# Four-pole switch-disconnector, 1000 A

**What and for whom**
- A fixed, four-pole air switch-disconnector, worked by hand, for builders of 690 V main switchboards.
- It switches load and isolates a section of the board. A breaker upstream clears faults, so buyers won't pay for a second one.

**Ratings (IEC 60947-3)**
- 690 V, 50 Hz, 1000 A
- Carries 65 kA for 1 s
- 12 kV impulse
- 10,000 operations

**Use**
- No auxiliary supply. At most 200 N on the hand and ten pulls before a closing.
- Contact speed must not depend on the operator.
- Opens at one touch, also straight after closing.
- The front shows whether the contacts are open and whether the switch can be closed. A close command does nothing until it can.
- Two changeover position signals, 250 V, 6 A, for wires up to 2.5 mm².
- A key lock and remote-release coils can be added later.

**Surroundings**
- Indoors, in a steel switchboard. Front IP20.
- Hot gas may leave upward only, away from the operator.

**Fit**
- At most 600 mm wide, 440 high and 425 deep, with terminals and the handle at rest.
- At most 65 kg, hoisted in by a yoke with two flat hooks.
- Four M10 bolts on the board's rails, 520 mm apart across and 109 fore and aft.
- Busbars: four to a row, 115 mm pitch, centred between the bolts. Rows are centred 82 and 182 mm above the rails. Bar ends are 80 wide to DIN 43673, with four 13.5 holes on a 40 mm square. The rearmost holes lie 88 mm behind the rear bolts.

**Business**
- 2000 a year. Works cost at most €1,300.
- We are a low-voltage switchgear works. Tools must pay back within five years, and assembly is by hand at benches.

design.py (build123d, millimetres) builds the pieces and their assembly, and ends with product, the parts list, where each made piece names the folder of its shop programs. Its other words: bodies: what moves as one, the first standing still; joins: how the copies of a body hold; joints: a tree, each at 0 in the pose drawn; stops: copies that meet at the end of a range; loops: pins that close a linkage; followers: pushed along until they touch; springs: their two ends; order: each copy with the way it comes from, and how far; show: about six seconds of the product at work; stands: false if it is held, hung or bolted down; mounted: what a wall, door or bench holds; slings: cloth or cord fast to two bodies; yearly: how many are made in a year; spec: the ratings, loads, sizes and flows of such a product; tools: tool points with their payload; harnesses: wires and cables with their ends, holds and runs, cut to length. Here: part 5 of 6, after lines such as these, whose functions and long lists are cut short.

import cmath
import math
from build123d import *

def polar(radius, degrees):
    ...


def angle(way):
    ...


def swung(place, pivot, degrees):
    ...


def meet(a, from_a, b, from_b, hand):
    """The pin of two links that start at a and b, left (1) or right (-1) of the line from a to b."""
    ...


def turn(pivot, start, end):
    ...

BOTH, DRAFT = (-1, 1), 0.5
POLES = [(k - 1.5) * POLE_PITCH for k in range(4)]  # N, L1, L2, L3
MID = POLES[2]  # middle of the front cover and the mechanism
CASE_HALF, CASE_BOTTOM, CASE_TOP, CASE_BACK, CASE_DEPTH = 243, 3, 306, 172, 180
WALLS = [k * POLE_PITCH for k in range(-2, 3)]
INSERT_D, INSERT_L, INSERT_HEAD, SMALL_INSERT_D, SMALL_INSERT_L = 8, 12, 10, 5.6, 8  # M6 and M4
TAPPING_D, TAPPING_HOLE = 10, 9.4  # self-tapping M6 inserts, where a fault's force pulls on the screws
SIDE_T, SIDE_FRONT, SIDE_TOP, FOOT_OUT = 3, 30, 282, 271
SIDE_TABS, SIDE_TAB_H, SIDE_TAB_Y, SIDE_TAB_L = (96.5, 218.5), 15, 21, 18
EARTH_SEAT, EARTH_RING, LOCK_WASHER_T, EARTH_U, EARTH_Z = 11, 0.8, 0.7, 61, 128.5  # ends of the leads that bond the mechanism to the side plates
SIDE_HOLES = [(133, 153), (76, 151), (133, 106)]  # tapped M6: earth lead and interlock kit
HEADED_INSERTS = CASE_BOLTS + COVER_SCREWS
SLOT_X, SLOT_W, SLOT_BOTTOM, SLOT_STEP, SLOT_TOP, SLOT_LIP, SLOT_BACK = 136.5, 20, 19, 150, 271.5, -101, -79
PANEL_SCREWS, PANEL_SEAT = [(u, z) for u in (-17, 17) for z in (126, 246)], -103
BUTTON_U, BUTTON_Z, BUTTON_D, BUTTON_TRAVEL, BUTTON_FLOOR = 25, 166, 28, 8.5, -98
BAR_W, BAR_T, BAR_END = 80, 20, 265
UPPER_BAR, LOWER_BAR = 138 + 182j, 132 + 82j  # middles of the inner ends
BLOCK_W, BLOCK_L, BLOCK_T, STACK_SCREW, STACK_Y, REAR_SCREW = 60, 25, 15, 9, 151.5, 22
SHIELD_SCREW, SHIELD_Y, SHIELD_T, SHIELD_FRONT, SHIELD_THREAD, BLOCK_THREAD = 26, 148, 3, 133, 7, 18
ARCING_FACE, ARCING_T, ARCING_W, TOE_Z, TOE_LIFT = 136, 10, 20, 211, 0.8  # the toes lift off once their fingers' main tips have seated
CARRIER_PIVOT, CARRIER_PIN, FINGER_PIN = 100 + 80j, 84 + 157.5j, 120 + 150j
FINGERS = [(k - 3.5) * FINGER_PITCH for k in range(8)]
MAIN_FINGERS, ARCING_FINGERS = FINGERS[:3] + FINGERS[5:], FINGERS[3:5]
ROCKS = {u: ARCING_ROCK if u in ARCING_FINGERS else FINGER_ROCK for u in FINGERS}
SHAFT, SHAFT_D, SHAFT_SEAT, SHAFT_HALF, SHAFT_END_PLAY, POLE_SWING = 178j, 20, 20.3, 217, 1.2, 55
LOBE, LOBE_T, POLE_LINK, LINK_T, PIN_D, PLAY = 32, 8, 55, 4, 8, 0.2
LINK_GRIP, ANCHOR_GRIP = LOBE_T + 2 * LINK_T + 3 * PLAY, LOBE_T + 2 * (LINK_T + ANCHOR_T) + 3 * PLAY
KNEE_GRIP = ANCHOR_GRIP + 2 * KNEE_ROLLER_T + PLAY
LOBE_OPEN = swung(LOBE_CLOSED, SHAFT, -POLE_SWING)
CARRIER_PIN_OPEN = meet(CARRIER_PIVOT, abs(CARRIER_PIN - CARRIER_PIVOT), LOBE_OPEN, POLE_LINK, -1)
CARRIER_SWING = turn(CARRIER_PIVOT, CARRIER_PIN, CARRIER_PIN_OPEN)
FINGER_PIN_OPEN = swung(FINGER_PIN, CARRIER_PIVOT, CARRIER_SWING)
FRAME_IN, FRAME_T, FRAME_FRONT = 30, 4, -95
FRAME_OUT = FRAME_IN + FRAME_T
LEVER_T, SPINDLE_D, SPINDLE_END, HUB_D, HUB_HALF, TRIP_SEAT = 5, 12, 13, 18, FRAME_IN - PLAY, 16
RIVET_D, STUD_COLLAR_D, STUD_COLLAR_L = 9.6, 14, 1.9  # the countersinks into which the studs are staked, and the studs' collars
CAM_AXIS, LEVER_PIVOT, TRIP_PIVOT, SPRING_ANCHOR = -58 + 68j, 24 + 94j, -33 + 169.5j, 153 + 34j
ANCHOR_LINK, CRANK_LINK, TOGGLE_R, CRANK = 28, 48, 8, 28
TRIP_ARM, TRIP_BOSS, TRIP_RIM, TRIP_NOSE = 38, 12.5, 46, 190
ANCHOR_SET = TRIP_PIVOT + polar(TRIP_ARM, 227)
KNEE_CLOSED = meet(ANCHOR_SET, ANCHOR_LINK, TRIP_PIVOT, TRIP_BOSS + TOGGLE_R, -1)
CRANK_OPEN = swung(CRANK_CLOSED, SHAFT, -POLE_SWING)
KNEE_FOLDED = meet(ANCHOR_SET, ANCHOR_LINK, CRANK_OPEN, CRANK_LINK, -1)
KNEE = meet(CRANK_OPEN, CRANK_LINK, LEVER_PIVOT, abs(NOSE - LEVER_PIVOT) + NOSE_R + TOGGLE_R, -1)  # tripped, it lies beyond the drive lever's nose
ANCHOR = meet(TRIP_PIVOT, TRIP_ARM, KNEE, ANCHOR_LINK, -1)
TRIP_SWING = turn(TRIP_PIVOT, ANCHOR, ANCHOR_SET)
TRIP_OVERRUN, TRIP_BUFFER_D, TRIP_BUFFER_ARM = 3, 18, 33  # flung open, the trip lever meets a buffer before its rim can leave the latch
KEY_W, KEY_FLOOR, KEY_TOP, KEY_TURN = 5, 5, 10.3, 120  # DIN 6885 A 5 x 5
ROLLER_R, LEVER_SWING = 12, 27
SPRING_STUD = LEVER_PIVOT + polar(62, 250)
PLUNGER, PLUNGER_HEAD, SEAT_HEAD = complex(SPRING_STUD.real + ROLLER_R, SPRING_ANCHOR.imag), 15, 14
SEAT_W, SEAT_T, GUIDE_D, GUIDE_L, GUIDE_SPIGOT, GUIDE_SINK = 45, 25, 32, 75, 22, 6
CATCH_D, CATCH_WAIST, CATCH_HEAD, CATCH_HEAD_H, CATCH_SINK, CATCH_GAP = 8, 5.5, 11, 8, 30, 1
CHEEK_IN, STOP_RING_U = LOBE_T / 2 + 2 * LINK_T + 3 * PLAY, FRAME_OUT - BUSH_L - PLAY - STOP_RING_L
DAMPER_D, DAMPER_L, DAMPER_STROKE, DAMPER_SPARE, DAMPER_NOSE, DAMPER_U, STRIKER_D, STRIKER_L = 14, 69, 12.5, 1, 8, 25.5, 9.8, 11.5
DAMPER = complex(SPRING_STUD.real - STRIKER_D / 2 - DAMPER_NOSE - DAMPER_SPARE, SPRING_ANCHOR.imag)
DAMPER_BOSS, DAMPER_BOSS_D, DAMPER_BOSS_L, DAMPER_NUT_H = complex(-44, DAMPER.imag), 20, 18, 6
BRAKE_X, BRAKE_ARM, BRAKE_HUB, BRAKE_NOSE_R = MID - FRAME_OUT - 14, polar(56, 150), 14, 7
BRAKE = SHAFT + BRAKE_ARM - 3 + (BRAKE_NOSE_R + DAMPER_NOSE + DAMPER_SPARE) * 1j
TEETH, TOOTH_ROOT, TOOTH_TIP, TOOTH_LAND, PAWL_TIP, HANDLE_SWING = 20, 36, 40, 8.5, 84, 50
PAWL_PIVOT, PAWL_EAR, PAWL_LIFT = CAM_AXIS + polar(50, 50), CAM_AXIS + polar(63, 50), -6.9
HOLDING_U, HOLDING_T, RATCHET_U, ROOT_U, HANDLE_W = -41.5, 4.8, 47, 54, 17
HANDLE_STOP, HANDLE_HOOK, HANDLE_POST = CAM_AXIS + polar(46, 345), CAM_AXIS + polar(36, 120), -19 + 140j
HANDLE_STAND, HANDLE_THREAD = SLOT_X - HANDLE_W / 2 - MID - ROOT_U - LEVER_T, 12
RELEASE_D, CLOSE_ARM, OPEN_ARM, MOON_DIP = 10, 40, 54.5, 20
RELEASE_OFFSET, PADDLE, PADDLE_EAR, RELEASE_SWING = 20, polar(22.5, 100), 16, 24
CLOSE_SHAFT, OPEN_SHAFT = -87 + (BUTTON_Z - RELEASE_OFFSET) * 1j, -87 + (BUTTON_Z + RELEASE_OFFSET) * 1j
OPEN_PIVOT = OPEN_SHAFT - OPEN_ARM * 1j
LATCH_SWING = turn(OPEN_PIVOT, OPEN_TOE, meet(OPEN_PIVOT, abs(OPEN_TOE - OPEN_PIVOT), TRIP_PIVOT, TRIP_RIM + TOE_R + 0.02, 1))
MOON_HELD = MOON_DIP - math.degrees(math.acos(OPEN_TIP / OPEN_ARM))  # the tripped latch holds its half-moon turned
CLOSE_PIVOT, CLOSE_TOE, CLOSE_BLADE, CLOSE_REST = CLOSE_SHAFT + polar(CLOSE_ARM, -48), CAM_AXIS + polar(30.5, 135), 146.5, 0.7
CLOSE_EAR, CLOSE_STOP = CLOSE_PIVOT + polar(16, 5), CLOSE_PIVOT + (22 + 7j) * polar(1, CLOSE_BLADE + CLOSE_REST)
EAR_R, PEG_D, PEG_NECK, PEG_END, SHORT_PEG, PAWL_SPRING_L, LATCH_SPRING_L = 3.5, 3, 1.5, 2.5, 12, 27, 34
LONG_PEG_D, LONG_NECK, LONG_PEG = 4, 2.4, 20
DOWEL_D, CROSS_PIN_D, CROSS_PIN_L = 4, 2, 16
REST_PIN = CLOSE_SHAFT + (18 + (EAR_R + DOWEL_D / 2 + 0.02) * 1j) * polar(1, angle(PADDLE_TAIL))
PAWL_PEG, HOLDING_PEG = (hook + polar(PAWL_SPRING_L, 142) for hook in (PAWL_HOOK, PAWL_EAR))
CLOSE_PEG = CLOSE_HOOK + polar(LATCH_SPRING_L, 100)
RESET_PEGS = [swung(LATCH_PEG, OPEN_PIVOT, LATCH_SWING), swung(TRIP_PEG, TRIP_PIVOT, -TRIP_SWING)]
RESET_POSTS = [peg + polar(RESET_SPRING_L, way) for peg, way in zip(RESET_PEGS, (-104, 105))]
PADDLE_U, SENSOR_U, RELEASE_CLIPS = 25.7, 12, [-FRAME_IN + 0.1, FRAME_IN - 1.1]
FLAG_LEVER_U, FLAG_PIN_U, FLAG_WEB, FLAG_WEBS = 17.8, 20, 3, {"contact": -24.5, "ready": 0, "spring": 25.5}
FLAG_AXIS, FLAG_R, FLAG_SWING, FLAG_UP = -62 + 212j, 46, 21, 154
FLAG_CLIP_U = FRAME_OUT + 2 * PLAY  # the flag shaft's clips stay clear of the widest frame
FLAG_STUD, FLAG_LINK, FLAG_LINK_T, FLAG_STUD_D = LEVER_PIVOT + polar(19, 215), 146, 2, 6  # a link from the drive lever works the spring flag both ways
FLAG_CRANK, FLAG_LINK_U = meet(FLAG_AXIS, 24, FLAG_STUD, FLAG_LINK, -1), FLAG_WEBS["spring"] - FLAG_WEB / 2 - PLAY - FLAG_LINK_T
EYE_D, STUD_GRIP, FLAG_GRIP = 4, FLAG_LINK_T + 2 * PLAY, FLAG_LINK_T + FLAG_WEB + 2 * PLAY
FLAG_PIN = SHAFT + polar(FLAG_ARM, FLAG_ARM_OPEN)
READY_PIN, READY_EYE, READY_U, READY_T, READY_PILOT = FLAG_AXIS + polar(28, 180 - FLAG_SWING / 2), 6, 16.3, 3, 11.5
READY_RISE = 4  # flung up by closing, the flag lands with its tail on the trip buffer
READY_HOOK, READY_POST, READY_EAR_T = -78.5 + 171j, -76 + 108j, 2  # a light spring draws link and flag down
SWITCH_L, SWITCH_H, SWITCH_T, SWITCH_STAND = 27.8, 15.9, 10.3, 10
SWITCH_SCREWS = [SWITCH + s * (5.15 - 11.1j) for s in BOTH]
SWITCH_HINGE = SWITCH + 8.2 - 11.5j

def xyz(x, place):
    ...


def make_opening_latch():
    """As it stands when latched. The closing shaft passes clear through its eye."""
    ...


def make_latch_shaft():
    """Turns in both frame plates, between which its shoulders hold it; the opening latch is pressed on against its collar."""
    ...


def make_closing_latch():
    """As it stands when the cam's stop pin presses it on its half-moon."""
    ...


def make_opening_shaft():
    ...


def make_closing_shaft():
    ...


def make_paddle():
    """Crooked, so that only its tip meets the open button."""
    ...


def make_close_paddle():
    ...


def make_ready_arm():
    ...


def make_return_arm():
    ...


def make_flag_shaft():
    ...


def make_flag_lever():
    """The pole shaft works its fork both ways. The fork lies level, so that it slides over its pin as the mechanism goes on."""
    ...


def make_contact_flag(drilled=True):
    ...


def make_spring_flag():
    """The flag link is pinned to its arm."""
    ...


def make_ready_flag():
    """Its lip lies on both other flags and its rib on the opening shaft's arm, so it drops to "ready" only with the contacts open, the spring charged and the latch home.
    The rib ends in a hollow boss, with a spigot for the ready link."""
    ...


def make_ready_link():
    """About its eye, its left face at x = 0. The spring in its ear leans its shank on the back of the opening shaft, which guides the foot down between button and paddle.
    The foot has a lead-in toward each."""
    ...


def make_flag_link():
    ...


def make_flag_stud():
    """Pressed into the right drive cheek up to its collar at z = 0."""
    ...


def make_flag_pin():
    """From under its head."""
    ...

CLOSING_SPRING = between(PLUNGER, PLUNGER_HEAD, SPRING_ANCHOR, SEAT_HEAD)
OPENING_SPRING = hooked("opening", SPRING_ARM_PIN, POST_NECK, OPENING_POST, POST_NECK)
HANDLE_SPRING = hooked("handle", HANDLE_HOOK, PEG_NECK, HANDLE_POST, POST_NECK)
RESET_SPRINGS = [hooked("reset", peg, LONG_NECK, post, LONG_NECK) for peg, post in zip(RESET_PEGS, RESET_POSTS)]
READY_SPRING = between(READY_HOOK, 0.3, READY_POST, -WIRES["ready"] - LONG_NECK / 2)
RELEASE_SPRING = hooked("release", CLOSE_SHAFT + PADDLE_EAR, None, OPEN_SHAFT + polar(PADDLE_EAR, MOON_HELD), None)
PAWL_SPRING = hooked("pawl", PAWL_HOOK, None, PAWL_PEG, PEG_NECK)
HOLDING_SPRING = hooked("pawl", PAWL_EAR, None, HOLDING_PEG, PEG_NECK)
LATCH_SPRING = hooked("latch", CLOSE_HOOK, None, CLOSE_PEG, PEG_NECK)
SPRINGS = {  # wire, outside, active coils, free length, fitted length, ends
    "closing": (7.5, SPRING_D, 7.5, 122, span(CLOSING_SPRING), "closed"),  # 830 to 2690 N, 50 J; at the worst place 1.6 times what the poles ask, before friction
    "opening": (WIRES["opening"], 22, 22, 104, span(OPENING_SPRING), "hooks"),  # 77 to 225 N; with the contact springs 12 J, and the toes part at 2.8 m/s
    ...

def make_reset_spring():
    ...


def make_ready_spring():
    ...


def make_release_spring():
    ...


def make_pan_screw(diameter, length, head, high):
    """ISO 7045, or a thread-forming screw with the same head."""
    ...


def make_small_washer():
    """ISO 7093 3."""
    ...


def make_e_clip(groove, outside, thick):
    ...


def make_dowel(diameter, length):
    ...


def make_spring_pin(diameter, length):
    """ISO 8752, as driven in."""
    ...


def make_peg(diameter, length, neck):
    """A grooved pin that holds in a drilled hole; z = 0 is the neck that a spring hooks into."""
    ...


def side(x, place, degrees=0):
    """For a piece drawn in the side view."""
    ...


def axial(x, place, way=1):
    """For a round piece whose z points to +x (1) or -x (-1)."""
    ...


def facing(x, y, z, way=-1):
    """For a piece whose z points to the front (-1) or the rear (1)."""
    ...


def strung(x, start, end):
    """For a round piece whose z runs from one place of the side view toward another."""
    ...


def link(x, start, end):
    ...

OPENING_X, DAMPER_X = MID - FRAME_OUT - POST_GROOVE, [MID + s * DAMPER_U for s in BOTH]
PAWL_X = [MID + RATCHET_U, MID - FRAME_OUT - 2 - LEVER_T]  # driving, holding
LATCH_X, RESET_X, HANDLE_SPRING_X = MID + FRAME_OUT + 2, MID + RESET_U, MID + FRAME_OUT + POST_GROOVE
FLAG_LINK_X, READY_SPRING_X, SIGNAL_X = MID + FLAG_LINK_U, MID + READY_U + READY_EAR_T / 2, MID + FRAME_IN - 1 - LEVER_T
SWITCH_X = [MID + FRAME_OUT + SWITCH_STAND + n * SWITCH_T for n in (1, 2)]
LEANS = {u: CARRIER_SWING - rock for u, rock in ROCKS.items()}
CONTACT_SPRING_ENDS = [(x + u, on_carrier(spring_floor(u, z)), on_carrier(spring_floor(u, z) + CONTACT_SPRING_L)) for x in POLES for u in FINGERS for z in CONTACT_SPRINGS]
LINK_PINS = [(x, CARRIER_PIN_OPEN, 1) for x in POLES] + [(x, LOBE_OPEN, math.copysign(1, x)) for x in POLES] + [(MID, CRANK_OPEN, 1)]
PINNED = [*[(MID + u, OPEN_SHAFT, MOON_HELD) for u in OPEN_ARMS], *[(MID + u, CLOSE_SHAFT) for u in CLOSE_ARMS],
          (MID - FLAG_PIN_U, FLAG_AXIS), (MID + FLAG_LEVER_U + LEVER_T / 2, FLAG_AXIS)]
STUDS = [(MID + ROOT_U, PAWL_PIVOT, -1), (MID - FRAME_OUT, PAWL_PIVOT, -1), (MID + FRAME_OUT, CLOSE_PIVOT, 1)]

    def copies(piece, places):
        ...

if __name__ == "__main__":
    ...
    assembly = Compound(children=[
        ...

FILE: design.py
        side(MID - LEVER_T / 2, OPEN_PIVOT, LATCH_SWING) * make_opening_latch(),  # Opening latch-1
        axial(MID, OPEN_PIVOT) * make_latch_shaft(),  # Latch shaft-1
        side(LATCH_X, CLOSE_PIVOT, CLOSE_REST) * make_closing_latch(),  # Closing latch-1
        side(MID, OPEN_SHAFT, MOON_HELD) * make_opening_shaft(),  # Opening shaft-1
        side(MID, CLOSE_SHAFT) * make_closing_shaft(),  # Closing shaft-1
        side(*PINNED[0]) * Rot(0, 180, 0) * make_paddle(),  # Paddle-1
        side(*PINNED[1]) * make_ready_arm(),  # Ready arm-1
        side(*PINNED[4]) * make_close_paddle(),  # Close paddle-1
        *copies(make_return_arm(), [side(*at) for at in PINNED[5:7] + PINNED[2:4]]),  # Return arm
        *copies(make_spring_pin(CROSS_PIN_D, CROSS_PIN_L), [side(*at) * facing(0, CROSS_PIN_L / 2, 0) for at in PINNED]),  # Cross pin
        *copies(make_reset_spring(), [strung(RESET_X, *ends) * Rot(0, 0, 90) for ends in RESET_SPRINGS]),  # Reset spring
        strung(MID - PADDLE_U, *RELEASE_SPRING) * make_release_spring(),  # Release spring-1
        *copies(make_peg(PEG_D, SHORT_PEG, PEG_NECK), [axial(x + LEVER_T / 2, at, -1) for x, at in zip(PAWL_X, (PAWL_PEG, HOLDING_PEG))]
                + [axial(LATCH_X + LEVER_T / 2, CLOSE_PEG), axial(HANDLE_SPRING_X, HANDLE_HOOK)]),  # Short peg
        *copies(make_peg(LONG_PEG_D, LONG_PEG, LONG_NECK), [axial(RESET_X, at, -1) for at in RESET_PEGS] + [axial(RESET_X, at) for at in RESET_POSTS]
                + [axial(READY_SPRING_X, READY_POST, -1)]),  # Long peg
        *copies(make_dowel(DOWEL_D, 16), [axial(SIGNAL_X + LEVER_T, FLAG_PIN, -1), axial(MID + FRAME_IN, CLOSE_STOP)]),  # Dowel
        axial(MID + FRAME_OUT, REST_PIN, -1) * make_dowel(DOWEL_D, 12),  # Rest pin-1
        side(MID, FLAG_AXIS) * make_flag_shaft(),  # Flag shaft-1
        side(MID + FLAG_LEVER_U, FLAG_AXIS) * make_flag_lever(),  # Flag lever-1
        side(MID, FLAG_AXIS) * make_contact_flag(),  # Contact flag-1
        side(MID, FLAG_AXIS) * make_ready_flag(),  # Ready flag-1
        side(MID + READY_U, READY_PIN) * make_ready_link(),  # Ready link-1
        strung(READY_SPRING_X, *READY_SPRING) * make_ready_spring(),  # Ready spring-1
        axial(MID + READY_U + READY_T + PLAY, READY_PIN) * make_small_washer(),  # Link washer-1
        axial(MID + READY_U + READY_T + PLAY + 0.8, READY_PIN) * make_pan_screw(2.9, 9.5, 5.6, 2.4),  # Link screw-1
        side(MID, FLAG_AXIS) * make_spring_flag(),  # Spring flag-1
        link(FLAG_LINK_X, FLAG_STUD, FLAG_CRANK) * make_flag_link(),  # Flag link-1
        axial(MID + CHEEK_IN + LEVER_T, FLAG_STUD) * make_flag_stud(),  # Flag stud-1
        axial(FLAG_LINK_X, FLAG_CRANK) * make_flag_pin(),  # Flag pin-1
        *copies(make_e_clip(3.2, 7, 0.6), [axial(FLAG_LINK_X + STUD_GRIP - PLAY, FLAG_STUD), axial(FLAG_LINK_X + FLAG_GRIP, FLAG_CRANK)]),  # Flag clip
        *copies(make_e_clip(6, 12, 0.7), [axial(x + way * LINK_GRIP / 2, at, way) for x, at, way in LINK_PINS] + [axial(MID + ANCHOR_GRIP / 2, ANCHOR), axial(MID + KNEE_GRIP / 2, KNEE)]
                + [axial(x + way * (STUD_COLLAR_L + LEVER_T + PLAY), at, way) for x, at, way in STUDS] + [axial(MID + s * FLAG_CLIP_U, FLAG_AXIS, s) for s in BOTH]
                + [facing(MID + s * BUTTON_U, BUTTON_FLOOR + 2, BUTTON_Z, 1) for s in BOTH]),  # Small clip
        *copies(make_e_clip(8, 16, 1), [axial(MID + u, at) for at in (OPEN_SHAFT, CLOSE_SHAFT) for u in RELEASE_CLIPS] + [axial(SLOT_X + HANDLE_W / 2 + 0.2, CAM_AXIS)]),  # Large clip
    ])


# ---------------------------------------------------------------- The product
def made(material, finish, *names, **more):
    return {name: {"folder": name.lower().replace(" ", "_"), "material": material, "finish": finish, **more} for name in names}


def run(name, first, last=None):
    return [f"{name}-{n}" for n in range(first, (last or first) + 1)]


def of_pole(name, pole, each=1, before=0):
    return run(name, before + pole * each + 1, before + (pole + 1) * each)


def tipped_fingers(pole):
    """The fingers of a pole, each with its tips."""
    fingers = of_pole("Main finger", pole, 6) + of_pole("Arcing finger", pole, 2)
    return {copy: [tip] + [copy.replace("finger", "tip")] * ("Arcing" in copy) for copy, tip in zip(fingers, of_pole("Moving tip", pole, 8))}


def thread(diameter, start, end, male=False):
    return {"male": male, "d": diameter, "pitch": {3: 0.5, 4: 0.7, 6: 1, 8: 1.25, TAPPING_D: -1.25, DAMPER_D: 1.5}[diameter], "from": list(start), "to": list(end)}


def hinge(name, on, at, limits=None, x=MID, **more):
    return {"name": name, "type": "hinge", "on": on, "moves": name, "at": xyz(x, at), "axis": [1, 0, 0], **({"range": limits} if limits else {}), **more}


def slide(name, at, travel, **more):
    return {"name": name, "type": "slide", "on": "frame", "moves": name, "at": at, "axis": [0, 1, 0], "range": [0, travel], **more}


def pinned(first, second, x, at, **more):
    return {"between": [first, second], "at": xyz(x, at), "axis": [1, 0, 0], **more}


def spring(copy, x, ends, first, second):
    return {"copy": copy, "from": [first, xyz(x, ends[0])], "to": [second, xyz(x, ends[1])]}


LEFT, RIGHT, FRONT, REAR, ABOVE, BELOW = [-1, 0, 0], [1, 0, 0], [0, -1, 0], [0, 1, 0], [0, 0, 1], [0, 0, -1]


def put(names, way=None, travel=40, **more):
    return {"put": [names] if isinstance(names, str) else names, **({"from": way, "travel": travel} if way else {}), **more}


def clip(names, way=ABOVE):
    return put(names, way, 9)


def group(name, *steps):
    return {"group": name, "steps": list(steps)}


ZINC, HARD, SILVER = "zinc steel", "blackened steel", "silver"
GREY, CASE_GREY, BLACK = "#565a62 plastic", "#55555b plastic", "#161619 plastic"
FOUR = range(len(POLES))
DAMPER_NAME = "industrial shock absorber M14 x 1.5, stroke 12.5, 20 N m"
BANKS = {"Main": MAIN_FINGERS, "Arcing": ARCING_FINGERS}  # each finger is sprung by itself; those of a bank count as one body

PLATE_THREADS = [[thread(4, (u, PANEL_SEAT, z), (u, PANEL_SEAT + FRAME_T, z)) for u, z in PANEL_SCREWS if u * s > 0]
                 + [thread(6, (s * EARTH_U, -FRAME_T, EARTH_Z), (s * EARTH_U, 0, EARTH_Z))] for s in BOTH]
SIDE_THREADS = [[thread(6, (0, y, z), (s * SIDE_T, y, z)) for y, z in SIDE_HOLES]
                + [thread(6, *[(s * (WALLS[-1] - CASE_HALF), SIDE_TAB_Y + y, SIDE_TABS[0]) for y in (0, SIDE_T)])] for s in BOTH]

pieces = {
    **made("SMC", CASE_GREY, "Front casing", "Rear casing", "Chute cover", "Carrier", "Bearing cap"),
    **made("BMC", "#8c8c88 plastic", "Left leg", "Right leg", "Gas shield"),
    **made("PC V0", GREY, "Front cover", "Side cover", "Lock blank", "Counter blank"),
    **made("PC V0", "#525352 plastic", "Blanking plate"),
    **made("PC V0", "#2c2e33 plastic", "Control plate"),
    **made("PC V0", BLACK, "Cover strip", "Tray rail", "Accessory tray", "Ready flag"),
    **made("PC V0", "#e23a3c plastic", "Open button", folder="button"),
    **made("PC V0", "#12a583 plastic", "Close button", folder="button"),
    **made("PC V0", "#1c9a5c plastic", "Contact flag"),
    **made("PC V0", "white plastic", "Spring flag"),
    **made("PET", "white plastic", "Name plate", "Warning label", "Side label", "Serial label"),
    **made("PET", "#45454e plastic", "Rating label"),
    **made("PA6-GF30", "#1d2026 plastic", "Handle", "Ready link"),
    **made("PA6-GF30 V0", "#242326 plastic", "Terminal carrier"),
    **made("PA6 V0", "#242326 plastic", "Terminal rack"),
    **made("PA6 V0", "#ecd6c0 plastic", "Terminal block", "Terminal lid"),
    **made("brass C260", "tin", "Terminal clamp"),
    **made("stainless spring steel 301", "stainless steel", "Terminal spring", flexible=True),
    **made("rubber PU", "#b8742a plastic", "Buffer", "Trip buffer"),
    **made("GPO-3 laminate", "#a8382c plastic", "Chute wall", "Chute baffle"),
    **made("G10 laminate", "#b9c08a plastic", "Finger guide"),
    **made("PPS-GF40", "#6b5a42 plastic", "Finger spacer"),
    **made("copper ETP", SILVER, "Main finger"),
    **made("copper CuCr1Zr", SILVER, "Arcing finger"),
    **made("copper ETP", SILVER, "Upper conductor", threads=[thread(4, (s * SHIELD_SCREW, SHIELD_Y - UPPER_BAR.real, -BAR_T / 2), (s * SHIELD_SCREW, SHIELD_Y - UPPER_BAR.real, -3)) for s in BOTH]),
    **made("copper ETP", SILVER, "Lower conductor", threads=[thread(6, *[(s * STACK_SCREW, STACK_Y - LOWER_BAR.real, up * BAR_T / 2) for up in BOTH]) for s in BOTH]),
    **made("copper ETP", SILVER, "Conductor block", threads=[thread(6, *[(s * REAR_SCREW, on * BLOCK_L / 2, BLOCK_T / 2) for on in BOTH]) for s in BOTH]),
    **made("copper CuCr1Zr", SILVER, "Arcing block", threads=[thread(6, (s * STACK_SCREW, 0, 0), (s * STACK_SCREW, 0, ARCING_T)) for s in BOTH]),
    **made("silver contact AgSnO2", SILVER, "Fixed contact"),
    **made("silver contact AgNi", SILVER, "Moving tip"),
    **made("tungsten-copper contact", "copper", "Arcing tip", "Arcing contact"),
    **made("steel DC01", "nickel", "Arc plate", "Arc horn", set=True),
    **made("steel DC01", "nickel", "Arc runner"),
    **made("mild steel S235", ZINC, "Left side plate", threads=SIDE_THREADS[0]),
    **made("mild steel S235", ZINC, "Right side plate", threads=SIDE_THREADS[1]),
    **made("structural steel S355", ZINC, "Left frame plate", threads=PLATE_THREADS[0]),
    **made("structural steel S355", ZINC, "Right frame plate", threads=PLATE_THREADS[1] + [thread(3, xyz(FRAME_IN, at), xyz(FRAME_OUT, at)) for at in SWITCH_SCREWS]),
    **made("mild steel S235", ZINC, "Paddle", "Close paddle", "Ready arm", "Return arm", "Flag lever", "Flag link"),
    **made("structural steel S355", ZINC, "Pole shaft", "Lobe", "Crank", "Spring arm", "Damper arm", "Signal arm", "Pole link", "Post", "Stop post", "Buffer post", "Spring plate"),
    **made("structural steel S355", ZINC, "Spring seat", threads=[thread(CATCH_D, (0, 0, SEAT_HEAD - GUIDE_SINK), (0, 0, SEAT_HEAD - SEAT_T))]),
    **made("structural steel S355", ZINC, "Catch bolt", threads=[thread(CATCH_D, (0, 0, 0), (0, 0, GUIDE_SINK - SEAT_T), male=True)]),
    **made("structural steel S355", ZINC, "Damper boss", "Damper block", threads=[thread(DAMPER_D, (0, 0, 0), (0, 0, DAMPER_BOSS_L))]),
    **made("structural steel S355", HARD, "Handle root"),
    **made("structural steel S355", HARD, "Handle post", threads=[thread(6, *[(0, 0, HANDLE_STAND + HANDLE_W - depth) for depth in (0, HANDLE_THREAD)])]),
    **made("alloy steel 42CrMo4", HARD, "Spindle", threads=[thread(8, (0, 0, s * (FRAME_OUT - 1)), (0, 0, s * (FRAME_IN + SPINDLE_END)), male=True) for s in BOTH]),
    **made("alloy steel 42CrMo4", HARD, "Camshaft", "Lever hub", "Trip hub", "Latch shaft"),
    **made("cold-heading steel C10C", HARD, "Pawl stud", set=True),
    **made("free-cutting steel 11SMnPb30", ZINC, "Spring guide", "Cam sleeve", "Ratchet sleeve", "Flag shaft", "Flag stud", "Flag pin"),
    **made("stainless steel 420", "stainless steel", "Finger pin"),
    **made("case-hardening steel 16MnCr5", HARD, "Cam", "Ratchet wheel", "Holding wheel", "Pawl", "Drive cheek", "Link pin", "Anchor pin", "Knee pin", "Lever stud", "Lever roller",
           "Striker stud", "Stop ring", "Anchor link", "Crank link", "Toggle roller", "Knee roller", "Trip lever", "Opening latch", "Closing latch", "Opening shaft", "Closing shaft"),
    **made("case-hardening steel 16MnCr5", HARD, "Spring plunger"),
                                                                                   # bored through for the catch bolt
    **made("spring steel", HARD, *[f"{name.capitalize()} spring" for name in SPRINGS]),
    **{name: {"bought": size} for name, size in {
        "Casing bolt": "ISO4762 M6x110", "Stack screw": "ISO4762 M6x45", "Handle screw": "ISO4762 M6x12", "Conductor screw": "ISO4762 M6x30", "Block screw": "ISO4762 M6x25",
        "Bearing screw": "ISO4762 M6x40", "Frame screw": "ISO4762 M6x16", "Earth screw": "ISO7045 M6x20", "Bonding screw": "ISO7045 M6x8",
        "Cover screw": "ISO7045 M6x16", "Small screw": "ISO7045 M4x8", "Switch screw": "ISO7045 M3x35", "Side screw": "ISO7045 M6x16", "Pan screw": "ISO7045 M4x12",
        "Rack screw": "TAPPING 3.5x13", "Link screw": "TAPPING 2.9x9.5", "Washer": "ISO7089 M6", "Small clip": "DIN6799 6", "Large clip": "DIN6799 8",
        "Flag clip": "DIN6799 3.2", "Switch pin": "ISO2338 4x28", "Dowel": "ISO2338 4x16", "Rest pin": "ISO2338 4x12"}.items()},
    "Long peg": {"bought": "grooved pin with neck 4 x 20, as DIN 1469 C", "material": "steel", "finish": ZINC, "grams": 1.9},
    "Short peg": {"bought": "grooved pin with neck 3 x 12, as DIN 1469 C", "material": "steel", "finish": ZINC, "grams": 0.62},
    "Cross pin": {"bought": "slotted spring pin ISO 8752 2 x 16, heavy duty, 2.82 kN", "material": "spring steel", "finish": HARD, "grams": 0.24, "flexible": True},
    "Stop pin": {"bought": "hardened dowel pin 8 m6 x 16, steel, ISO 8734", "material": "hardened steel", "finish": "steel", "grams": 6.2},
    "Nut": {"bought": "serrated flange nut M8, class 8, zinc plated, DIN 6923", "material": "steel", "finish": ZINC, "grams": 7.9, "threads": [thread(8, (0, 0, 0), (0, 0, 8))]},
    "Circlip": {"bought": "shaft circlip DIN 471 16 x 1, groove 15.2 x 1.1", "material": "spring steel", "finish": HARD, "grams": 0.76},
    "Thrust ring": {"bought": "shim ring DIN 988 16 x 22 x 1.5", "material": "spring steel", "finish": HARD, "grams": 2.1},
    "Small insert": {"bought": "knurled press-in insert for thermosets M4 x 8", "material": "brass", "finish": "brass", "grams": 0.8, "threads": [thread(4, (0, 0, 0), (0, 0, -SMALL_INSERT_L))]},
    "Insert": {"bought": "headed knurled press-in insert for thermosets M6 x 12", "material": "brass", "finish": "brass", "grams": 2.4, "threads": [thread(6, (0, 0, 0), (0, 0, -INSERT_L))]},
    "Tapping insert": {"bought": "self-tapping threaded insert with cutting bores M6, outside 10 x 12", "material": "steel", "finish": ZINC, "grams": 4,
                       "threads": [thread(6, (0, 0, 0), (0, 0, -INSERT_L)), thread(TAPPING_D, (0, 0, 0), (0, 0, -INSERT_L), male=True)]},
    "Damper body": {"bought": DAMPER_NAME, "material": "steel", "finish": HARD, "grams": 57, "threads": [thread(DAMPER_D, (0, 0, -3), (0, 0, 5.6 - DAMPER_L), male=True)]},
    "Damper rod": {"bought": DAMPER_NAME, "material": "hardened steel", "finish": "chrome", "grams": 7.2},
    "Damper nut": {"bought": "lock nut M14 x 1.5, 17 across flats, 6 high", "material": "steel", "finish": HARD, "grams": 5, "threads": [thread(DAMPER_D, (0, 0, 0), (0, 0, DAMPER_NUT_H))]},
    "Conical washer": {"bought": "conical spring washer DIN 6796 6", "material": "spring steel", "finish": ZINC, "grams": 1.3},
    "Link washer": {"bought": "large plain washer ISO 7093 3, 3.2 x 9 x 0.8", "material": "steel", "finish": ZINC, "grams": 0.35},
    "Earth lock washer": {"bought": "serrated lock washer DIN 6798 A 6.4", "material": "spring steel", "finish": ZINC, "grams": 0.32},
    "Cover sleeve": {"bought": "knurled compression limiter for M6, 9 x 3", "material": "brass", "finish": "brass", "grams": 0.75},
    "Earth sleeve": {"bought": "nickel-plated brass spacer sleeve 6.4 x 10 x 12", "material": "brass", "finish": "nickel", "grams": 4.7},
    "Key": {"bought": "parallel key DIN6885 A 5 x 5 x 12, steel C45", "material": "steel", "finish": "steel", "grams": 2.1},
    "Camshaft bush": {"bought": "flanged composite bush 16 x 18 x 12, flange 24", "material": "steel", "finish": "bronze", "grams": 6},
    "Needle bearing": {"bought": "drawn cup needle bearing HK1210, 12 x 16 x 10", "material": "steel", "finish": "steel", "grams": 4.6},
    "Main shunt": {"bought": "flexible connector of 12 copper braids 25 mm2, compacted ends", "material": "copper", "finish": "copper", "grams": 210},
    "Arcing shunt": {"bought": "flexible connector of 4 copper braids 25 mm2, compacted ends", "material": "copper", "finish": "copper", "grams": 66},
    "Switch spacer": {"bought": "nylon spacer sleeve 3.2 x 6 x 10", "material": "PA6", "finish": "white plastic", "grams": 0.2},
    "Auxiliary switch": {"bought": "lever microswitch V3, lever 35 mm, 10 A 250 V", "material": "pbt", "finish": "black plastic", "grams": 6.1},
    "Switch lever": {"bought": "lever microswitch V3, lever 35 mm, 10 A 250 V", "material": "stainless steel 304", "finish": "stainless steel", "grams": 0.78},
}

LEVER_PINS = ["Lever hub-1", "Lever stud-1", "Striker stud-1"]
# Rollers, link and finger pins, sleeves, rings, spacers and clips are free to turn, but count with the body that carries them
bodies = {
    "frame": ["Front casing-1"],
    "handle": ["Handle-1", "Handle root-1", *run("Handle post", 1, 2), *run("Handle screw", 1, 2), *run("Conical washer", 39, 40),
               "Pawl stud-1", "Small clip-12", "Short peg-1", "Short peg-4", "Pawl spring-1"],
    "driving pawl": ["Pawl-1"],
    "holding pawl": ["Pawl-2"],
    "camshaft": ["Camshaft-1", "Cam-1", "Key-1", *run("Cam sleeve", 1, 2), *run("Stop ring", 1, 2), "Ratchet wheel-1", "Holding wheel-1",
                 "Ratchet sleeve-1", *run("Thrust ring", 1, 2), "Circlip-1", "Stop pin-1", "Large clip-5"],
    "drive lever": [*run("Drive cheek", 1, 2), *LEVER_PINS, *run("Lever roller", 1, 2), *run("Needle bearing", 1, 4), "Flag stud-1", "Flag clip-1"],
    "spring plunger": ["Spring plunger-1", "Spring plate-1"],
    **{f"damper {n}": [f"Damper rod-{n}"] for n in (1, 2, 3)},
    "trip lever": ["Trip lever-1", "Trip hub-1", "Long peg-2"],
    "toggle": [*run("Anchor link", 1, 2), "Anchor pin-1", "Knee pin-1", *run("Small clip", 10, 11), *run("Toggle roller", 1, 4), *run("Knee roller", 1, 2)],
    "crank link": [*run("Crank link", 1, 2), "Link pin-9", "Small clip-9"],
    "pole shaft": ["Pole shaft-1", *run("Lobe", 1, 3), "Crank-1", "Spring arm-1", "Damper arm-1", "Post-1", *run("Signal arm", 1, 2), "Dowel-1", "Switch pin-1"],
    "opening latch": ["Opening latch-1", "Latch shaft-1", "Long peg-1"],
    "closing latch": ["Closing latch-1"],
    "opening shaft": ["Opening shaft-1", "Paddle-1", "Ready arm-1", *run("Return arm", 3, 4), *run("Cross pin", 1, 4), *run("Large clip", 1, 2)],
    "closing shaft": ["Closing shaft-1", "Close paddle-1", *run("Return arm", 1, 2), *run("Cross pin", 5, 7), *run("Large clip", 3, 4)],
    "open button": ["Open button-1", "Small clip-17"],
    "close button": ["Close button-1", "Small clip-18"],
    "contact flag": ["Flag shaft-1", "Contact flag-1", "Flag lever-1", *run("Cross pin", 8, 9), *run("Small clip", 15, 16)],
    "ready flag": ["Ready flag-1", "Link washer-1", "Link screw-1"],
    "ready link": ["Ready link-1"],
    "spring flag": ["Spring flag-1", "Flag pin-1", "Flag clip-2"],
    "flag link": ["Flag link-1"],
    **{f"switch lever {n}": [f"Switch lever-{n}"] for n in (1, 2)},
    **{f"link {k + 1}": of_pole("Pole link", k, 2) + [f"{name}-{n}" for name in ("Link pin", "Small clip") for n in (k + 1, k + 5)] for k in FOUR},
    **{f"carrier {k + 1}": [f"{name}-{k + 1}" for name in ("Carrier", "Left leg", "Right leg", "Finger guide", "Finger pin")]
       + of_pole("Pan screw", k, 4, 16) + of_pole("Small insert", k, 4, 16) + of_pole("Contact spring", k, 16) + of_pole("Finger spacer", k, 7) for k in FOUR},
    **{f"main fingers {k + 1}": of_pole("Main finger", k, 6) + of_pole("Moving tip", k, 8)[:6] + of_pole("Main shunt", k) for k in FOUR},
    **{f"arcing fingers {k + 1}": of_pole("Arcing finger", k, 2) + of_pole("Moving tip", k, 8)[6:] + of_pole("Arcing tip", k, 2) + of_pole("Arcing shunt", k) for k in FOUR},
}

FACE_INSERTS, SIDE_INSERTS = run("Insert", 1, len(HEADED_INSERTS)) + run("Small insert", 33, 40), of_pole("Insert", 0, 4, len(HEADED_INSERTS))
FRONT_LID_INSERTS, REAR_LID_INSERTS = ([copy for k in FOUR for copy in of_pole("Small insert", k, 4)[first:first + 2]] for first in (0, 2))
joins = [
    *[[copy, "Front casing-1", "press"] for copy in FACE_INSERTS + FRONT_LID_INSERTS + run("Buffer", 1, 3)],
    *[[copy, "Rear casing-1", "press"] for copy in SIDE_INSERTS + REAR_LID_INSERTS],
    *[[copy, f"Carrier-{k + 1}", "press"] for k in FOUR for copy in of_pole("Small insert", k, 4, 16)],
    *[[f"Accessory tray-{n}", f"Tray rail-{n}", "snap"] for n in (1, 2)],
    ["Side label-1", "Right side plate-1", "glue"], ["Serial label-1", "Front casing-1", "glue"],
    ["Name plate-1", "Front cover-1", "glue"], ["Rating label-1", "Front cover-1", "glue"], ["Warning label-1", "Blanking plate-1", "glue"],
    ["Blanking plate-1", "Front cover-1", "weld"], *[[f"Terminal lid-{n}", f"Terminal block-{n}", "weld"] for n in (1, 2, 3)],  # ultrasonic
    ["Lock blank-1", "Front cover-1", "snap"], ["Counter blank-1", "Front cover-1", "snap"], ["Circlip-1", "Camshaft-1", "snap"],
    *[[copy, "Terminal rack-2", "snap"] for copy in run("Terminal block", 1, 3)],
    *[[tip, copy, "solder"] for k in FOUR for copy, tips in tipped_fingers(k).items() for tip in tips],  # silver-brazed by induction, as are contacts and runner
    *[[f"Arcing contact-{k + 1}", f"Arcing block-{k + 1}", "solder"] for k in FOUR],
    *[[f"Fixed contact-{k + 1}", f"Upper conductor-{k + 1}", "solder"] for k in FOUR],
    *[[f"Arc runner-{k + 1}", f"Arcing block-{k + 1}", "solder"] for k in FOUR],
    *[[f"{bank} shunt-{k + 1}", end, "solder"] for k in FOUR for bank, fingers in BANKS.items()
      for end in of_pole(f"{bank} finger", k, len(fingers)) + of_pole("Lower conductor", k)],  # resistance-brazed
    *[[plate, wall, "stake"] for k in FOUR for plate in of_pole("Arc plate", k, 16) + of_pole("Arc horn", k) for wall in of_pole("Chute wall", k, 2)],
    *[[copy, "Pole shaft-1", "weld"] for copy in run("Lobe", 1, 3) + run("Signal arm", 1, 2) + ["Crank-1", "Spring arm-1", "Damper arm-1"]],  # MAG, in a jig that pins the reamed eyes
    *[[copy, seat, "weld"] for seat, welded in {"Spring arm-1": ["Post-1"], "Left frame plate-1": ["Post-2", "Buffer post-1", "Damper boss-1", "Damper block-1"],
                                                "Right frame plate-1": ["Post-3", "Stop post-1", "Damper boss-2"], "Handle root-1": run("Handle post", 1, 2)}.items() for copy in welded],
    *[[f"Pawl stud-{n}", f"{seat}-1", "stake"] for n, seat in enumerate(("Handle root", "Left frame plate", "Right frame plate"), 1)],  # and pressed
    *[[copy, seat, "press"] for seat, pressed in {
        "Left frame plate-1": ["Camshaft bush-1", "Short peg-2", *run("Long peg", 3, 4)], "Right frame plate-1": ["Camshaft bush-2", "Short peg-3", "Long peg-5", "Dowel-2", "Rest pin-1"],
        "Buffer post-1": ["Trip buffer-1"], "Handle root-1": ["Short peg-1", "Short peg-4"], "Ratchet wheel-1": ["Stop pin-1"], "Spring seat-1": ["Spring guide-1"],
        "Drive cheek-1": LEVER_PINS, "Drive cheek-2": LEVER_PINS + ["Flag stud-1"],
        "Lever roller-1": run("Needle bearing", 1, 2), "Lever roller-2": run("Needle bearing", 3, 4),
        "Trip lever-1": ["Trip hub-1", "Long peg-2"], "Opening latch-1": ["Latch shaft-1", "Long peg-1"], "Signal arm-1": ["Dowel-1"], "Signal arm-2": ["Switch pin-1"],
        "Front cover-1": run("Cover sleeve", 1, 4), "Cover strip-1": run("Cover sleeve", 5, 6),
        "Opening shaft-1": run("Cross pin", 1, 4), "Closing shaft-1": run("Cross pin", 5, 7), "Flag shaft-1": run("Cross pin", 8, 9)}.items() for copy in pressed],
]


def linkage(knee):
    """The angles of trip lever and toggle with the knee at this place."""
    anchor = meet(TRIP_PIVOT, TRIP_ARM, knee, ANCHOR_LINK, -1)
    trip = turn(TRIP_PIVOT, ANCHOR, anchor)
    return {"trip lever": min(max(trip, 0), TRIP_SWING), "toggle": angle((knee - anchor) / (KNEE - ANCHOR)) - trip}


FOLDED, STRAIGHT = (linkage(knee)["toggle"] for knee in (KNEE_FOLDED, KNEE_CLOSED))
DEAD_CENTRE = turn(SHAFT, CRANK_OPEN, meet(SHAFT, CRANK, ANCHOR_SET, ANCHOR_LINK + CRANK_LINK, 1))
CARRIER_THROW = turn(CARRIER_PIVOT, CARRIER_PIN_OPEN, meet(CARRIER_PIVOT, abs(CARRIER_PIN - CARRIER_PIVOT), swung(LOBE_OPEN, SHAFT, DEAD_CENTRE), POLE_LINK, -1))
PLUNGER_TRAVEL = (swung(SPRING_STUD, LEVER_PIVOT, LEVER_SWING) - SPRING_STUD).real
# The ranges are those of slow working. For a moment the pole shaft runs a degree or two on into its buffers, with links and carriers, and the pawls are flung higher
joints = [
    hinge("handle", "frame", CAM_AXIS, [0, HANDLE_SWING], SLOT_X),
    hinge("driving pawl", "handle", PAWL_PIVOT, [-11 - PAWL_LIFT, -PAWL_LIFT], PAWL_X[0]),
    hinge("holding pawl", "frame", PAWL_PIVOT, [-11, 0], PAWL_X[1]),
    hinge("camshaft", "frame", CAM_AXIS, after={"closing shaft": -MOON_DIP}),  # one way only, and it needs the release only to pass CAM_HELD
    hinge("drive lever", "frame", LEVER_PIVOT, [0, LEVER_SWING]),
    slide("spring plunger", xyz(MID, PLUNGER), PLUNGER_TRAVEL),
    *[slide(f"damper {n}", xyz(x, DAMPER), DAMPER_STROKE - DAMPER_SPARE) for n, x in enumerate(DAMPER_X, 1)],
    slide("damper 3", xyz(BRAKE_X, BRAKE), DAMPER_STROKE - DAMPER_SPARE, axis=BELOW),
    hinge("trip lever", "frame", TRIP_PIVOT, [-TRIP_OVERRUN, TRIP_SWING], after={"toggle": STRAIGHT}),  # on resetting it goes a little further, so that the latch falls in unloaded
    hinge("toggle", "trip lever", ANCHOR, [FOLDED, STRAIGHT], holds_by="load"),  # the poles' load folds it, or past centre holds it on its stop; that load is their springs
    hinge("pole shaft", "frame", SHAFT, [0, DEAD_CENTRE]),
    hinge("crank link", "toggle", KNEE, [-83, 29]),
    hinge("opening latch", "frame", OPEN_PIVOT, [-LATCH_SWING, 0]),
    hinge("closing latch", "frame", CLOSE_PIVOT, [-8, 0], LATCH_X),
    hinge("opening shaft", "frame", OPEN_SHAFT, [-MOON_HELD, RELEASE_SWING - MOON_HELD], after={"trip lever": TRIP_SWING}),
    hinge("closing shaft", "frame", CLOSE_SHAFT, [-RELEASE_SWING, 0]),
    slide("open button", [MID - BUTTON_U, BUTTON_FLOOR, BUTTON_Z], BUTTON_TRAVEL),
    slide("close button", [MID + BUTTON_U, BUTTON_FLOOR, BUTTON_Z], BUTTON_TRAVEL),
    hinge("contact flag", "frame", FLAG_AXIS, [-FLAG_SWING - 1, 0], MID - 20),
    hinge("spring flag", "frame", FLAG_AXIS, [0, FLAG_SWING + 1], MID + 20),
    hinge("ready flag", "frame", FLAG_AXIS, [-READY_RISE, FLAG_SWING]),
    hinge("ready link", "ready flag", READY_PIN, [-FLAG_SWING - 1, 10], MID + READY_U),
    hinge("flag link", "drive lever", FLAG_STUD, [-LEVER_SWING - 1, 0], FLAG_LINK_X),
    *[hinge(f"switch lever {n + 1}", "frame", SWITCH_HINGE, [0, 6.8], x - SWITCH_T / 2) for n, x in enumerate(SWITCH_X)],
    *[hinge(f"link {k + 1}", "pole shaft", LOBE_OPEN, [-68, 0], x) for k, x in enumerate(POLES)],
    *[hinge(f"carrier {k + 1}", "frame", CARRIER_PIVOT, [CARRIER_THROW, 0], x) for k, x in enumerate(POLES)],
    *[hinge(f"{bank.lower()} fingers {k + 1}", f"carrier {k + 1}", FINGER_PIN_OPEN, [0, ROCKS[fingers[0]] + 1], x) for k, x in enumerate(POLES) for bank, fingers in BANKS.items()],
]

stops = [{"joint": joint, "at": at, "between": list(pair)} for joint, at, *pair in [
    *[("handle", at, "Handle root-1", "Stop post-1") for at in (0, HANDLE_SWING)],
    ("drive lever", 0, "Drive cheek-1", "Stop ring-1"),
    ("trip lever", -TRIP_OVERRUN, "Trip lever-1", "Trip buffer-1"),
    ("pole shaft", 0, "Lobe-1", "Buffer-1"),
    ("toggle", STRAIGHT, "Toggle roller-3", "Trip lever-1"),
    ("closing shaft", 0, "Close paddle-1", "Rest pin-1"),
    ("ready flag", -READY_RISE, "Ready flag-1", "Trip buffer-1"),
    ("open button", 0, "Small clip-17", "Control plate-1"), ("open button", BUTTON_TRAVEL, "Open button-1", "Control plate-1"),
    ("close button", 0, "Small clip-18", "Control plate-1"), ("close button", BUTTON_TRAVEL, "Close button-1", "Control plate-1"),
]]

loops = [
    pinned("crank link", "pole shaft", MID, CRANK_OPEN),
    pinned("flag link", "spring flag", FLAG_LINK_X + FLAG_LINK_T, FLAG_CRANK),
    pinned("contact flag", "pole shaft", MID + FLAG_LEVER_U + LEVER_T / 2, FLAG_PIN, type="slot", along=REAR),
    *[pinned(f"link {k + 1}", f"carrier {k + 1}", x, CARRIER_PIN_OPEN) for k, x in enumerate(POLES)],
]

# The pawl pushes the camshaft up to CAM_TOP; from there the closing spring turns it, and after closing it coasts through its dwell
followers = [{"joint": "camshaft", "between": ["Ratchet wheel-1", "Pawl-1"], "pushed": True}] + [{"joint": joint, "between": pair, "toward": toward} for joint, pair, toward in [
    ("driving pawl", ["Pawl-1", "Ratchet wheel-1"], 1),
    ("holding pawl", ["Pawl-2", "Holding wheel-1"], 1),
    ("drive lever", ["Lever roller-1", "Cam-1"], -1),
    ("spring plunger", ["Spring plunger-1", "Lever roller-2"], -1),
    *[(f"damper {n}", [f"Damper rod-{n}", "Striker stud-1"], 1) for n in (1, 2)],
    ("damper 3", ["Damper rod-3", "Damper arm-1"], 1),
    ("closing latch", ["Closing latch-1", "Stop pin-1"], 1),
    ("opening latch", ["Opening latch-1", "Trip lever-1"], -1),
    ("ready flag", ["Ready flag-1", "Spring flag-1", "Contact flag-1", "Ready arm-1"], 1),
    ("ready link", ["Ready link-1", "Opening shaft-1", "Close button-1", "Small clip-18"], -1),
    *[(f"switch lever {n}", [f"Switch lever-{n}", "Switch pin-1"], -1) for n in (1, 2)],
    *[(f"main fingers {k + 1}", [f"Moving tip-{8 * k + 1}", f"Fixed contact-{k + 1}"], -1) for k in FOUR],
    # the toes lead the arcing fingers until their main tips seat
    *[(f"arcing fingers {k + 1}", [f"Arcing tip-{2 * k + 1}", f"Arcing contact-{k + 1}"], -1) for k in FOUR],
]] + [
    {"joint": "toggle", "between": ["Knee roller-2", "Drive cheek-2"], "pushed": True},  # short of centre it also folds back after the lever
    # a button turns its release shaft, and the release spring turns that back as soon as the latch has come home
    {"joint": "opening shaft", "between": ["Paddle-1", "Open button-1"], "pushed": True},
    {"joint": "closing shaft", "between": ["Close paddle-1", "Ready link-1"], "pushed": True},
]

springs = [
    spring("Closing spring-1", MID, CLOSING_SPRING, "spring plunger", "frame"),
    spring("Opening spring-1", OPENING_X, OPENING_SPRING, "pole shaft", "frame"),
    spring("Handle spring-1", HANDLE_SPRING_X, HANDLE_SPRING, "handle", "frame"),
    *[spring(f"Reset spring-{n + 1}", RESET_X, RESET_SPRINGS[n], body, "frame") for n, body in enumerate(("opening latch", "trip lever"))],
    spring("Ready spring-1", READY_SPRING_X, READY_SPRING, "ready link", "frame"),
    spring("Release spring-1", MID - PADDLE_U, RELEASE_SPRING, "closing shaft", "opening shaft"),
    spring("Pawl spring-1", PAWL_X[0] + LEVER_T / 2, PAWL_SPRING, "driving pawl", "handle"),
    spring("Pawl spring-2", PAWL_X[1] + LEVER_T / 2, HOLDING_SPRING, "holding pawl", "frame"),
    spring("Latch spring-1", LATCH_X + LEVER_T / 2, LATCH_SPRING, "closing latch", "frame"),
    *[spring(f"Button spring-{n}", MID + s * BUTTON_U, [complex(BUTTON_FLOOR - y, BUTTON_Z) for y in (0, SPRINGS["button"][4])], "frame", body)
      for n, s, body in ((1, -1, "open button"), (2, 1, "close button"))],
    *[spring(f"Contact spring-{n + 1}", x, ends, f"carrier {n // 16 + 1}", ("main" if FINGERS[n // 2 % 8] in MAIN_FINGERS else "arcing") + f" fingers {n // 16 + 1}")
      for n, (x, *ends) in enumerate(CONTACT_SPRING_ENDS)],
]


def pole_steps(k):
    """The moving contact, the fixed contact and the arc chute of one pole, each built aside."""
    n, back = k + 1, xyz(0, polar(1, CARRIER_SWING))
    fingers = tipped_fingers(k)
    return [
        *[group(f"tipped {copy.lower()}", put(copy), put(tips, REAR, 10)) for copy, tips in fingers.items()],
        group(f"moving contact {n}", put(f"Lower conductor-{n}"), put([f"Main shunt-{n}", f"Arcing shunt-{n}"], FRONT),
              *[put(f"@tipped {copy.lower()}", xyz(0, polar(1, 90 + LEANS[u]))) for copy, u in zip(fingers, MAIN_FINGERS + ARCING_FINGERS)],
              put(of_pole("Finger spacer", k, 7), FRONT), put(f"Finger pin-{n}", RIGHT, 70),
              put(f"Conductor block-{n + 4}", ABOVE), put(of_pole("Conical washer", k, 2, 24), ABOVE), put(of_pole("Conductor screw", k, 2), ABOVE),
              group(f"sprung carrier {n}", put(f"Carrier-{n}"), put(of_pole("Small insert", k, 4, 16)[:2], LEFT), put(of_pole("Small insert", k, 4, 16)[2:], RIGHT),
                    put(f"Pole link-{2 * n - 1}", LEFT), put(f"Pole link-{2 * n}", RIGHT), put(f"Link pin-{n}", LEFT), clip(f"Small clip-{n}"),
                    put(of_pole("Contact spring", k, 16), back)), put(f"@sprung carrier {n}", [-v for v in back]),
              put(f"Finger guide-{n}", [-v for v in back]), put(f"Left leg-{n}", LEFT), put(f"Right leg-{n}", RIGHT),
              put(of_pole("Pan screw", k, 4, 16)[:2], LEFT), put(of_pole("Pan screw", k, 4, 16)[2:], RIGHT)),
        group(f"fixed contact {n}", put(f"Upper conductor-{n}"), put(f"Fixed contact-{n}", FRONT), put(f"Conductor block-{n}", ABOVE),
              group(f"runner {n}", put(f"Arcing block-{n}"), put(f"Arcing contact-{n}", FRONT), put(f"Arc runner-{n}", ABOVE)), put(f"@runner {n}", ABOVE),
              put(of_pole("Conical washer", k, 2, 16), BELOW), put(of_pole("Stack screw", k, 2), BELOW, 50), put(f"Gas shield-{n}", BELOW), put(of_pole("Small screw", k, 2, 4), BELOW)),
        group(f"chute {n}", put(f"Chute wall-{2 * n - 1}"), put(of_pole("Arc plate", k, 16) + [f"Arc horn-{n}"], RIGHT, 10), put(f"Chute wall-{2 * n}", RIGHT, 10)),
    ]


# Each weldment is plated or blackened before anything is pressed into it
mechanism_steps = [
    group("left frame", put("Left frame plate-1"), put(["Post-2", "Damper block-1"], LEFT), put(["Buffer post-1", "Damper boss-1"], RIGHT),
          put(["Camshaft bush-1", "Pawl stud-2", "Short peg-2", *run("Long peg", 3, 4)], LEFT), put("Trip buffer-1", RIGHT)),
    group("right frame", put("Right frame plate-1"), put(["Post-3", "Stop post-1"], RIGHT), put("Damper boss-2", LEFT),
          put(["Camshaft bush-2", "Pawl stud-3", "Short peg-3", "Long peg-5", "Dowel-2", "Rest pin-1"], RIGHT)),
    group("cam", put("Camshaft-1"), put("Key-1", xyz(0, polar(1, KEY_TURN))), put("Cam-1", LEFT, 60), put("Cam sleeve-1", LEFT), put("Stop ring-1", LEFT),
          put("Cam sleeve-2", RIGHT, 90), put("Stop ring-2", RIGHT, 90)),
    *[group(f"roller {n}", put(f"Lever roller-{n}"), put(f"Needle bearing-{2 * n - 1}", LEFT), put(f"Needle bearing-{2 * n}", RIGHT)) for n in (1, 2)],
    group("lever", put("Drive cheek-1"), put(LEVER_PINS, RIGHT), put(["@roller 1", "@roller 2"], RIGHT), put("Drive cheek-2", RIGHT), put("Flag stud-1", RIGHT)),
    # squeezed under a press and bolted; a clamp on seat and spring plate then holds it 2 mm shorter until the frame's last nut is tight
    group("store", put("Spring seat-1"), put("Spring guide-1", FRONT), put("Closing spring-1", FRONT, 80), put("Spring plate-1", FRONT), put("Spring plunger-1", FRONT, 80), put("Catch bolt-1", FRONT, 150)),
    group("knee", put("Knee pin-1"), *[put(copy, RIGHT) for copy in ("Knee roller-1", "Anchor link-1", "Crank link-1", "Toggle roller-3", "Toggle roller-4", "Crank link-2",
                                                                     "Anchor link-2", "Knee roller-2")], clip("Small clip-11")),
    group("linkage", put("Trip lever-1"), put("Trip hub-1", LEFT), put("Long peg-2", LEFT), put("Toggle roller-1", LEFT), put("Toggle roller-2", RIGHT), put("@knee", BELOW, 60),
          put("Anchor pin-1", LEFT), clip("Small clip-10")),
    group("opening release", put("Opening shaft-1"), put("Paddle-1", LEFT, 130), put("Ready arm-1", RIGHT), put(run("Cross pin", 1, 2), xyz(0, polar(-1, MOON_HELD))), clip(run("Large clip", 1, 2))),
    group("closing release", put("Latch shaft-1"), put("Opening latch-1", RIGHT), put("Long peg-1", LEFT), put("Closing shaft-1", LEFT, 50), put("Close paddle-1", RIGHT),
          put("Return arm-1", LEFT, 90), put(run("Cross pin", 5, 6), FRONT), clip(run("Large clip", 3, 4))),
    group("releases", put("@closing release"), put("@opening release", xyz(0, polar(1, 90 - MOON_DIP + MOON_HELD))), put("Release spring-1", LEFT)),
    group("flags", put("Flag shaft-1"), put("Ready flag-1", LEFT, 60), put("Contact flag-1", LEFT), put("Flag lever-1", RIGHT), put(run("Cross pin", 8, 9), REAR)),
    group("works", put("@linkage"), put("@releases", FRONT), put("@flags", ABOVE, 70),  # in a jig
          put("Ready link-1", RIGHT, turn={"at": xyz(MID, READY_PIN), "axis": RIGHT, "angle": 15}), *[put(copy, RIGHT) for copy in ("Link washer-1", "Link screw-1", "Ready spring-1")]),
    group("linked flag", put("Spring flag-1"), put("Flag link-1", LEFT), put("Flag pin-1", LEFT), clip("Flag clip-2", BELOW)),
    group("drive", put("@lever"), put("@cam", FRONT, 70), put("@store", REAR), put("@works", ABOVE), put("@linked flag", RIGHT), clip("Flag clip-1", FRONT)),  # in the same jig
    group("mechanism", put("@left frame"), put(run("Spindle", 1, 6), RIGHT), put(run("Nut", 1, 6), LEFT), put("@drive", RIGHT, 190), clip("Small clip-15"),
          put("@right frame", RIGHT, 80), put(run("Nut", 7, 12), RIGHT), clip("Small clip-16"), put("Reset spring-1", FRONT), put("Reset spring-2", REAR),
          *[put([f"Damper body-{n}", f"Damper rod-{n}"], FRONT, 100) for n in (1, 2)], put(run("Damper nut", 1, 2), FRONT),
          put(["Return arm-2", "Return arm-4"], LEFT, 50), put("Return arm-3", LEFT), put("Cross pin-7", FRONT), put(run("Cross pin", 3, 4), xyz(0, polar(-1, MOON_HELD))),
          put("Thrust ring-2", LEFT), put("Holding wheel-1", LEFT), put("Circlip-1", LEFT), put("Pawl-2", LEFT), clip("Small clip-13"), put("Pawl spring-2", LEFT),
          put("Closing latch-1", RIGHT), clip("Small clip-14"), put("Latch spring-1", RIGHT), put("Ratchet sleeve-1", RIGHT, 70), put("Ratchet wheel-1", RIGHT, 60), put(["Stop pin-1", "Thrust ring-1"], RIGHT, 50)),
]

order = [
    *[step for k in FOUR for step in pole_steps(k)],
    *mechanism_steps,
    group("welded shaft", put("Pole shaft-1"), put("Crank-1", RIGHT, 180), put("Signal arm-1", RIGHT, 150), put("Signal arm-2", RIGHT, 140), put("Lobe-3", RIGHT, 60),
          put("Damper arm-1", LEFT, 240), group("spring arm", put("Spring arm-1"), put("Post-1", RIGHT, 10)), put("@spring arm", LEFT, 230), put("Lobe-2", LEFT, 180),
          put("Lobe-1", LEFT, 60), put("Dowel-1", LEFT, 10), put("Switch pin-1", RIGHT, 10)),
    group("pump", put("Handle root-1"), put(run("Handle post", 1, 2), RIGHT), put(["Pawl stud-1", "Short peg-1"], LEFT), put("Short peg-4", RIGHT), put("Pawl-1", LEFT), clip("Small clip-12"),
          put("Pawl spring-1", LEFT), put("Handle-1", RIGHT), put(run("Conical washer", 39, 40), RIGHT), put(run("Handle screw", 1, 2), RIGHT)),
    group("controls", put("Control plate-1"), put(run("Button spring", 1, 2), FRONT), put(["Open button-1", "Close button-1"], FRONT), clip(run("Small clip", 17, 18), LEFT)),
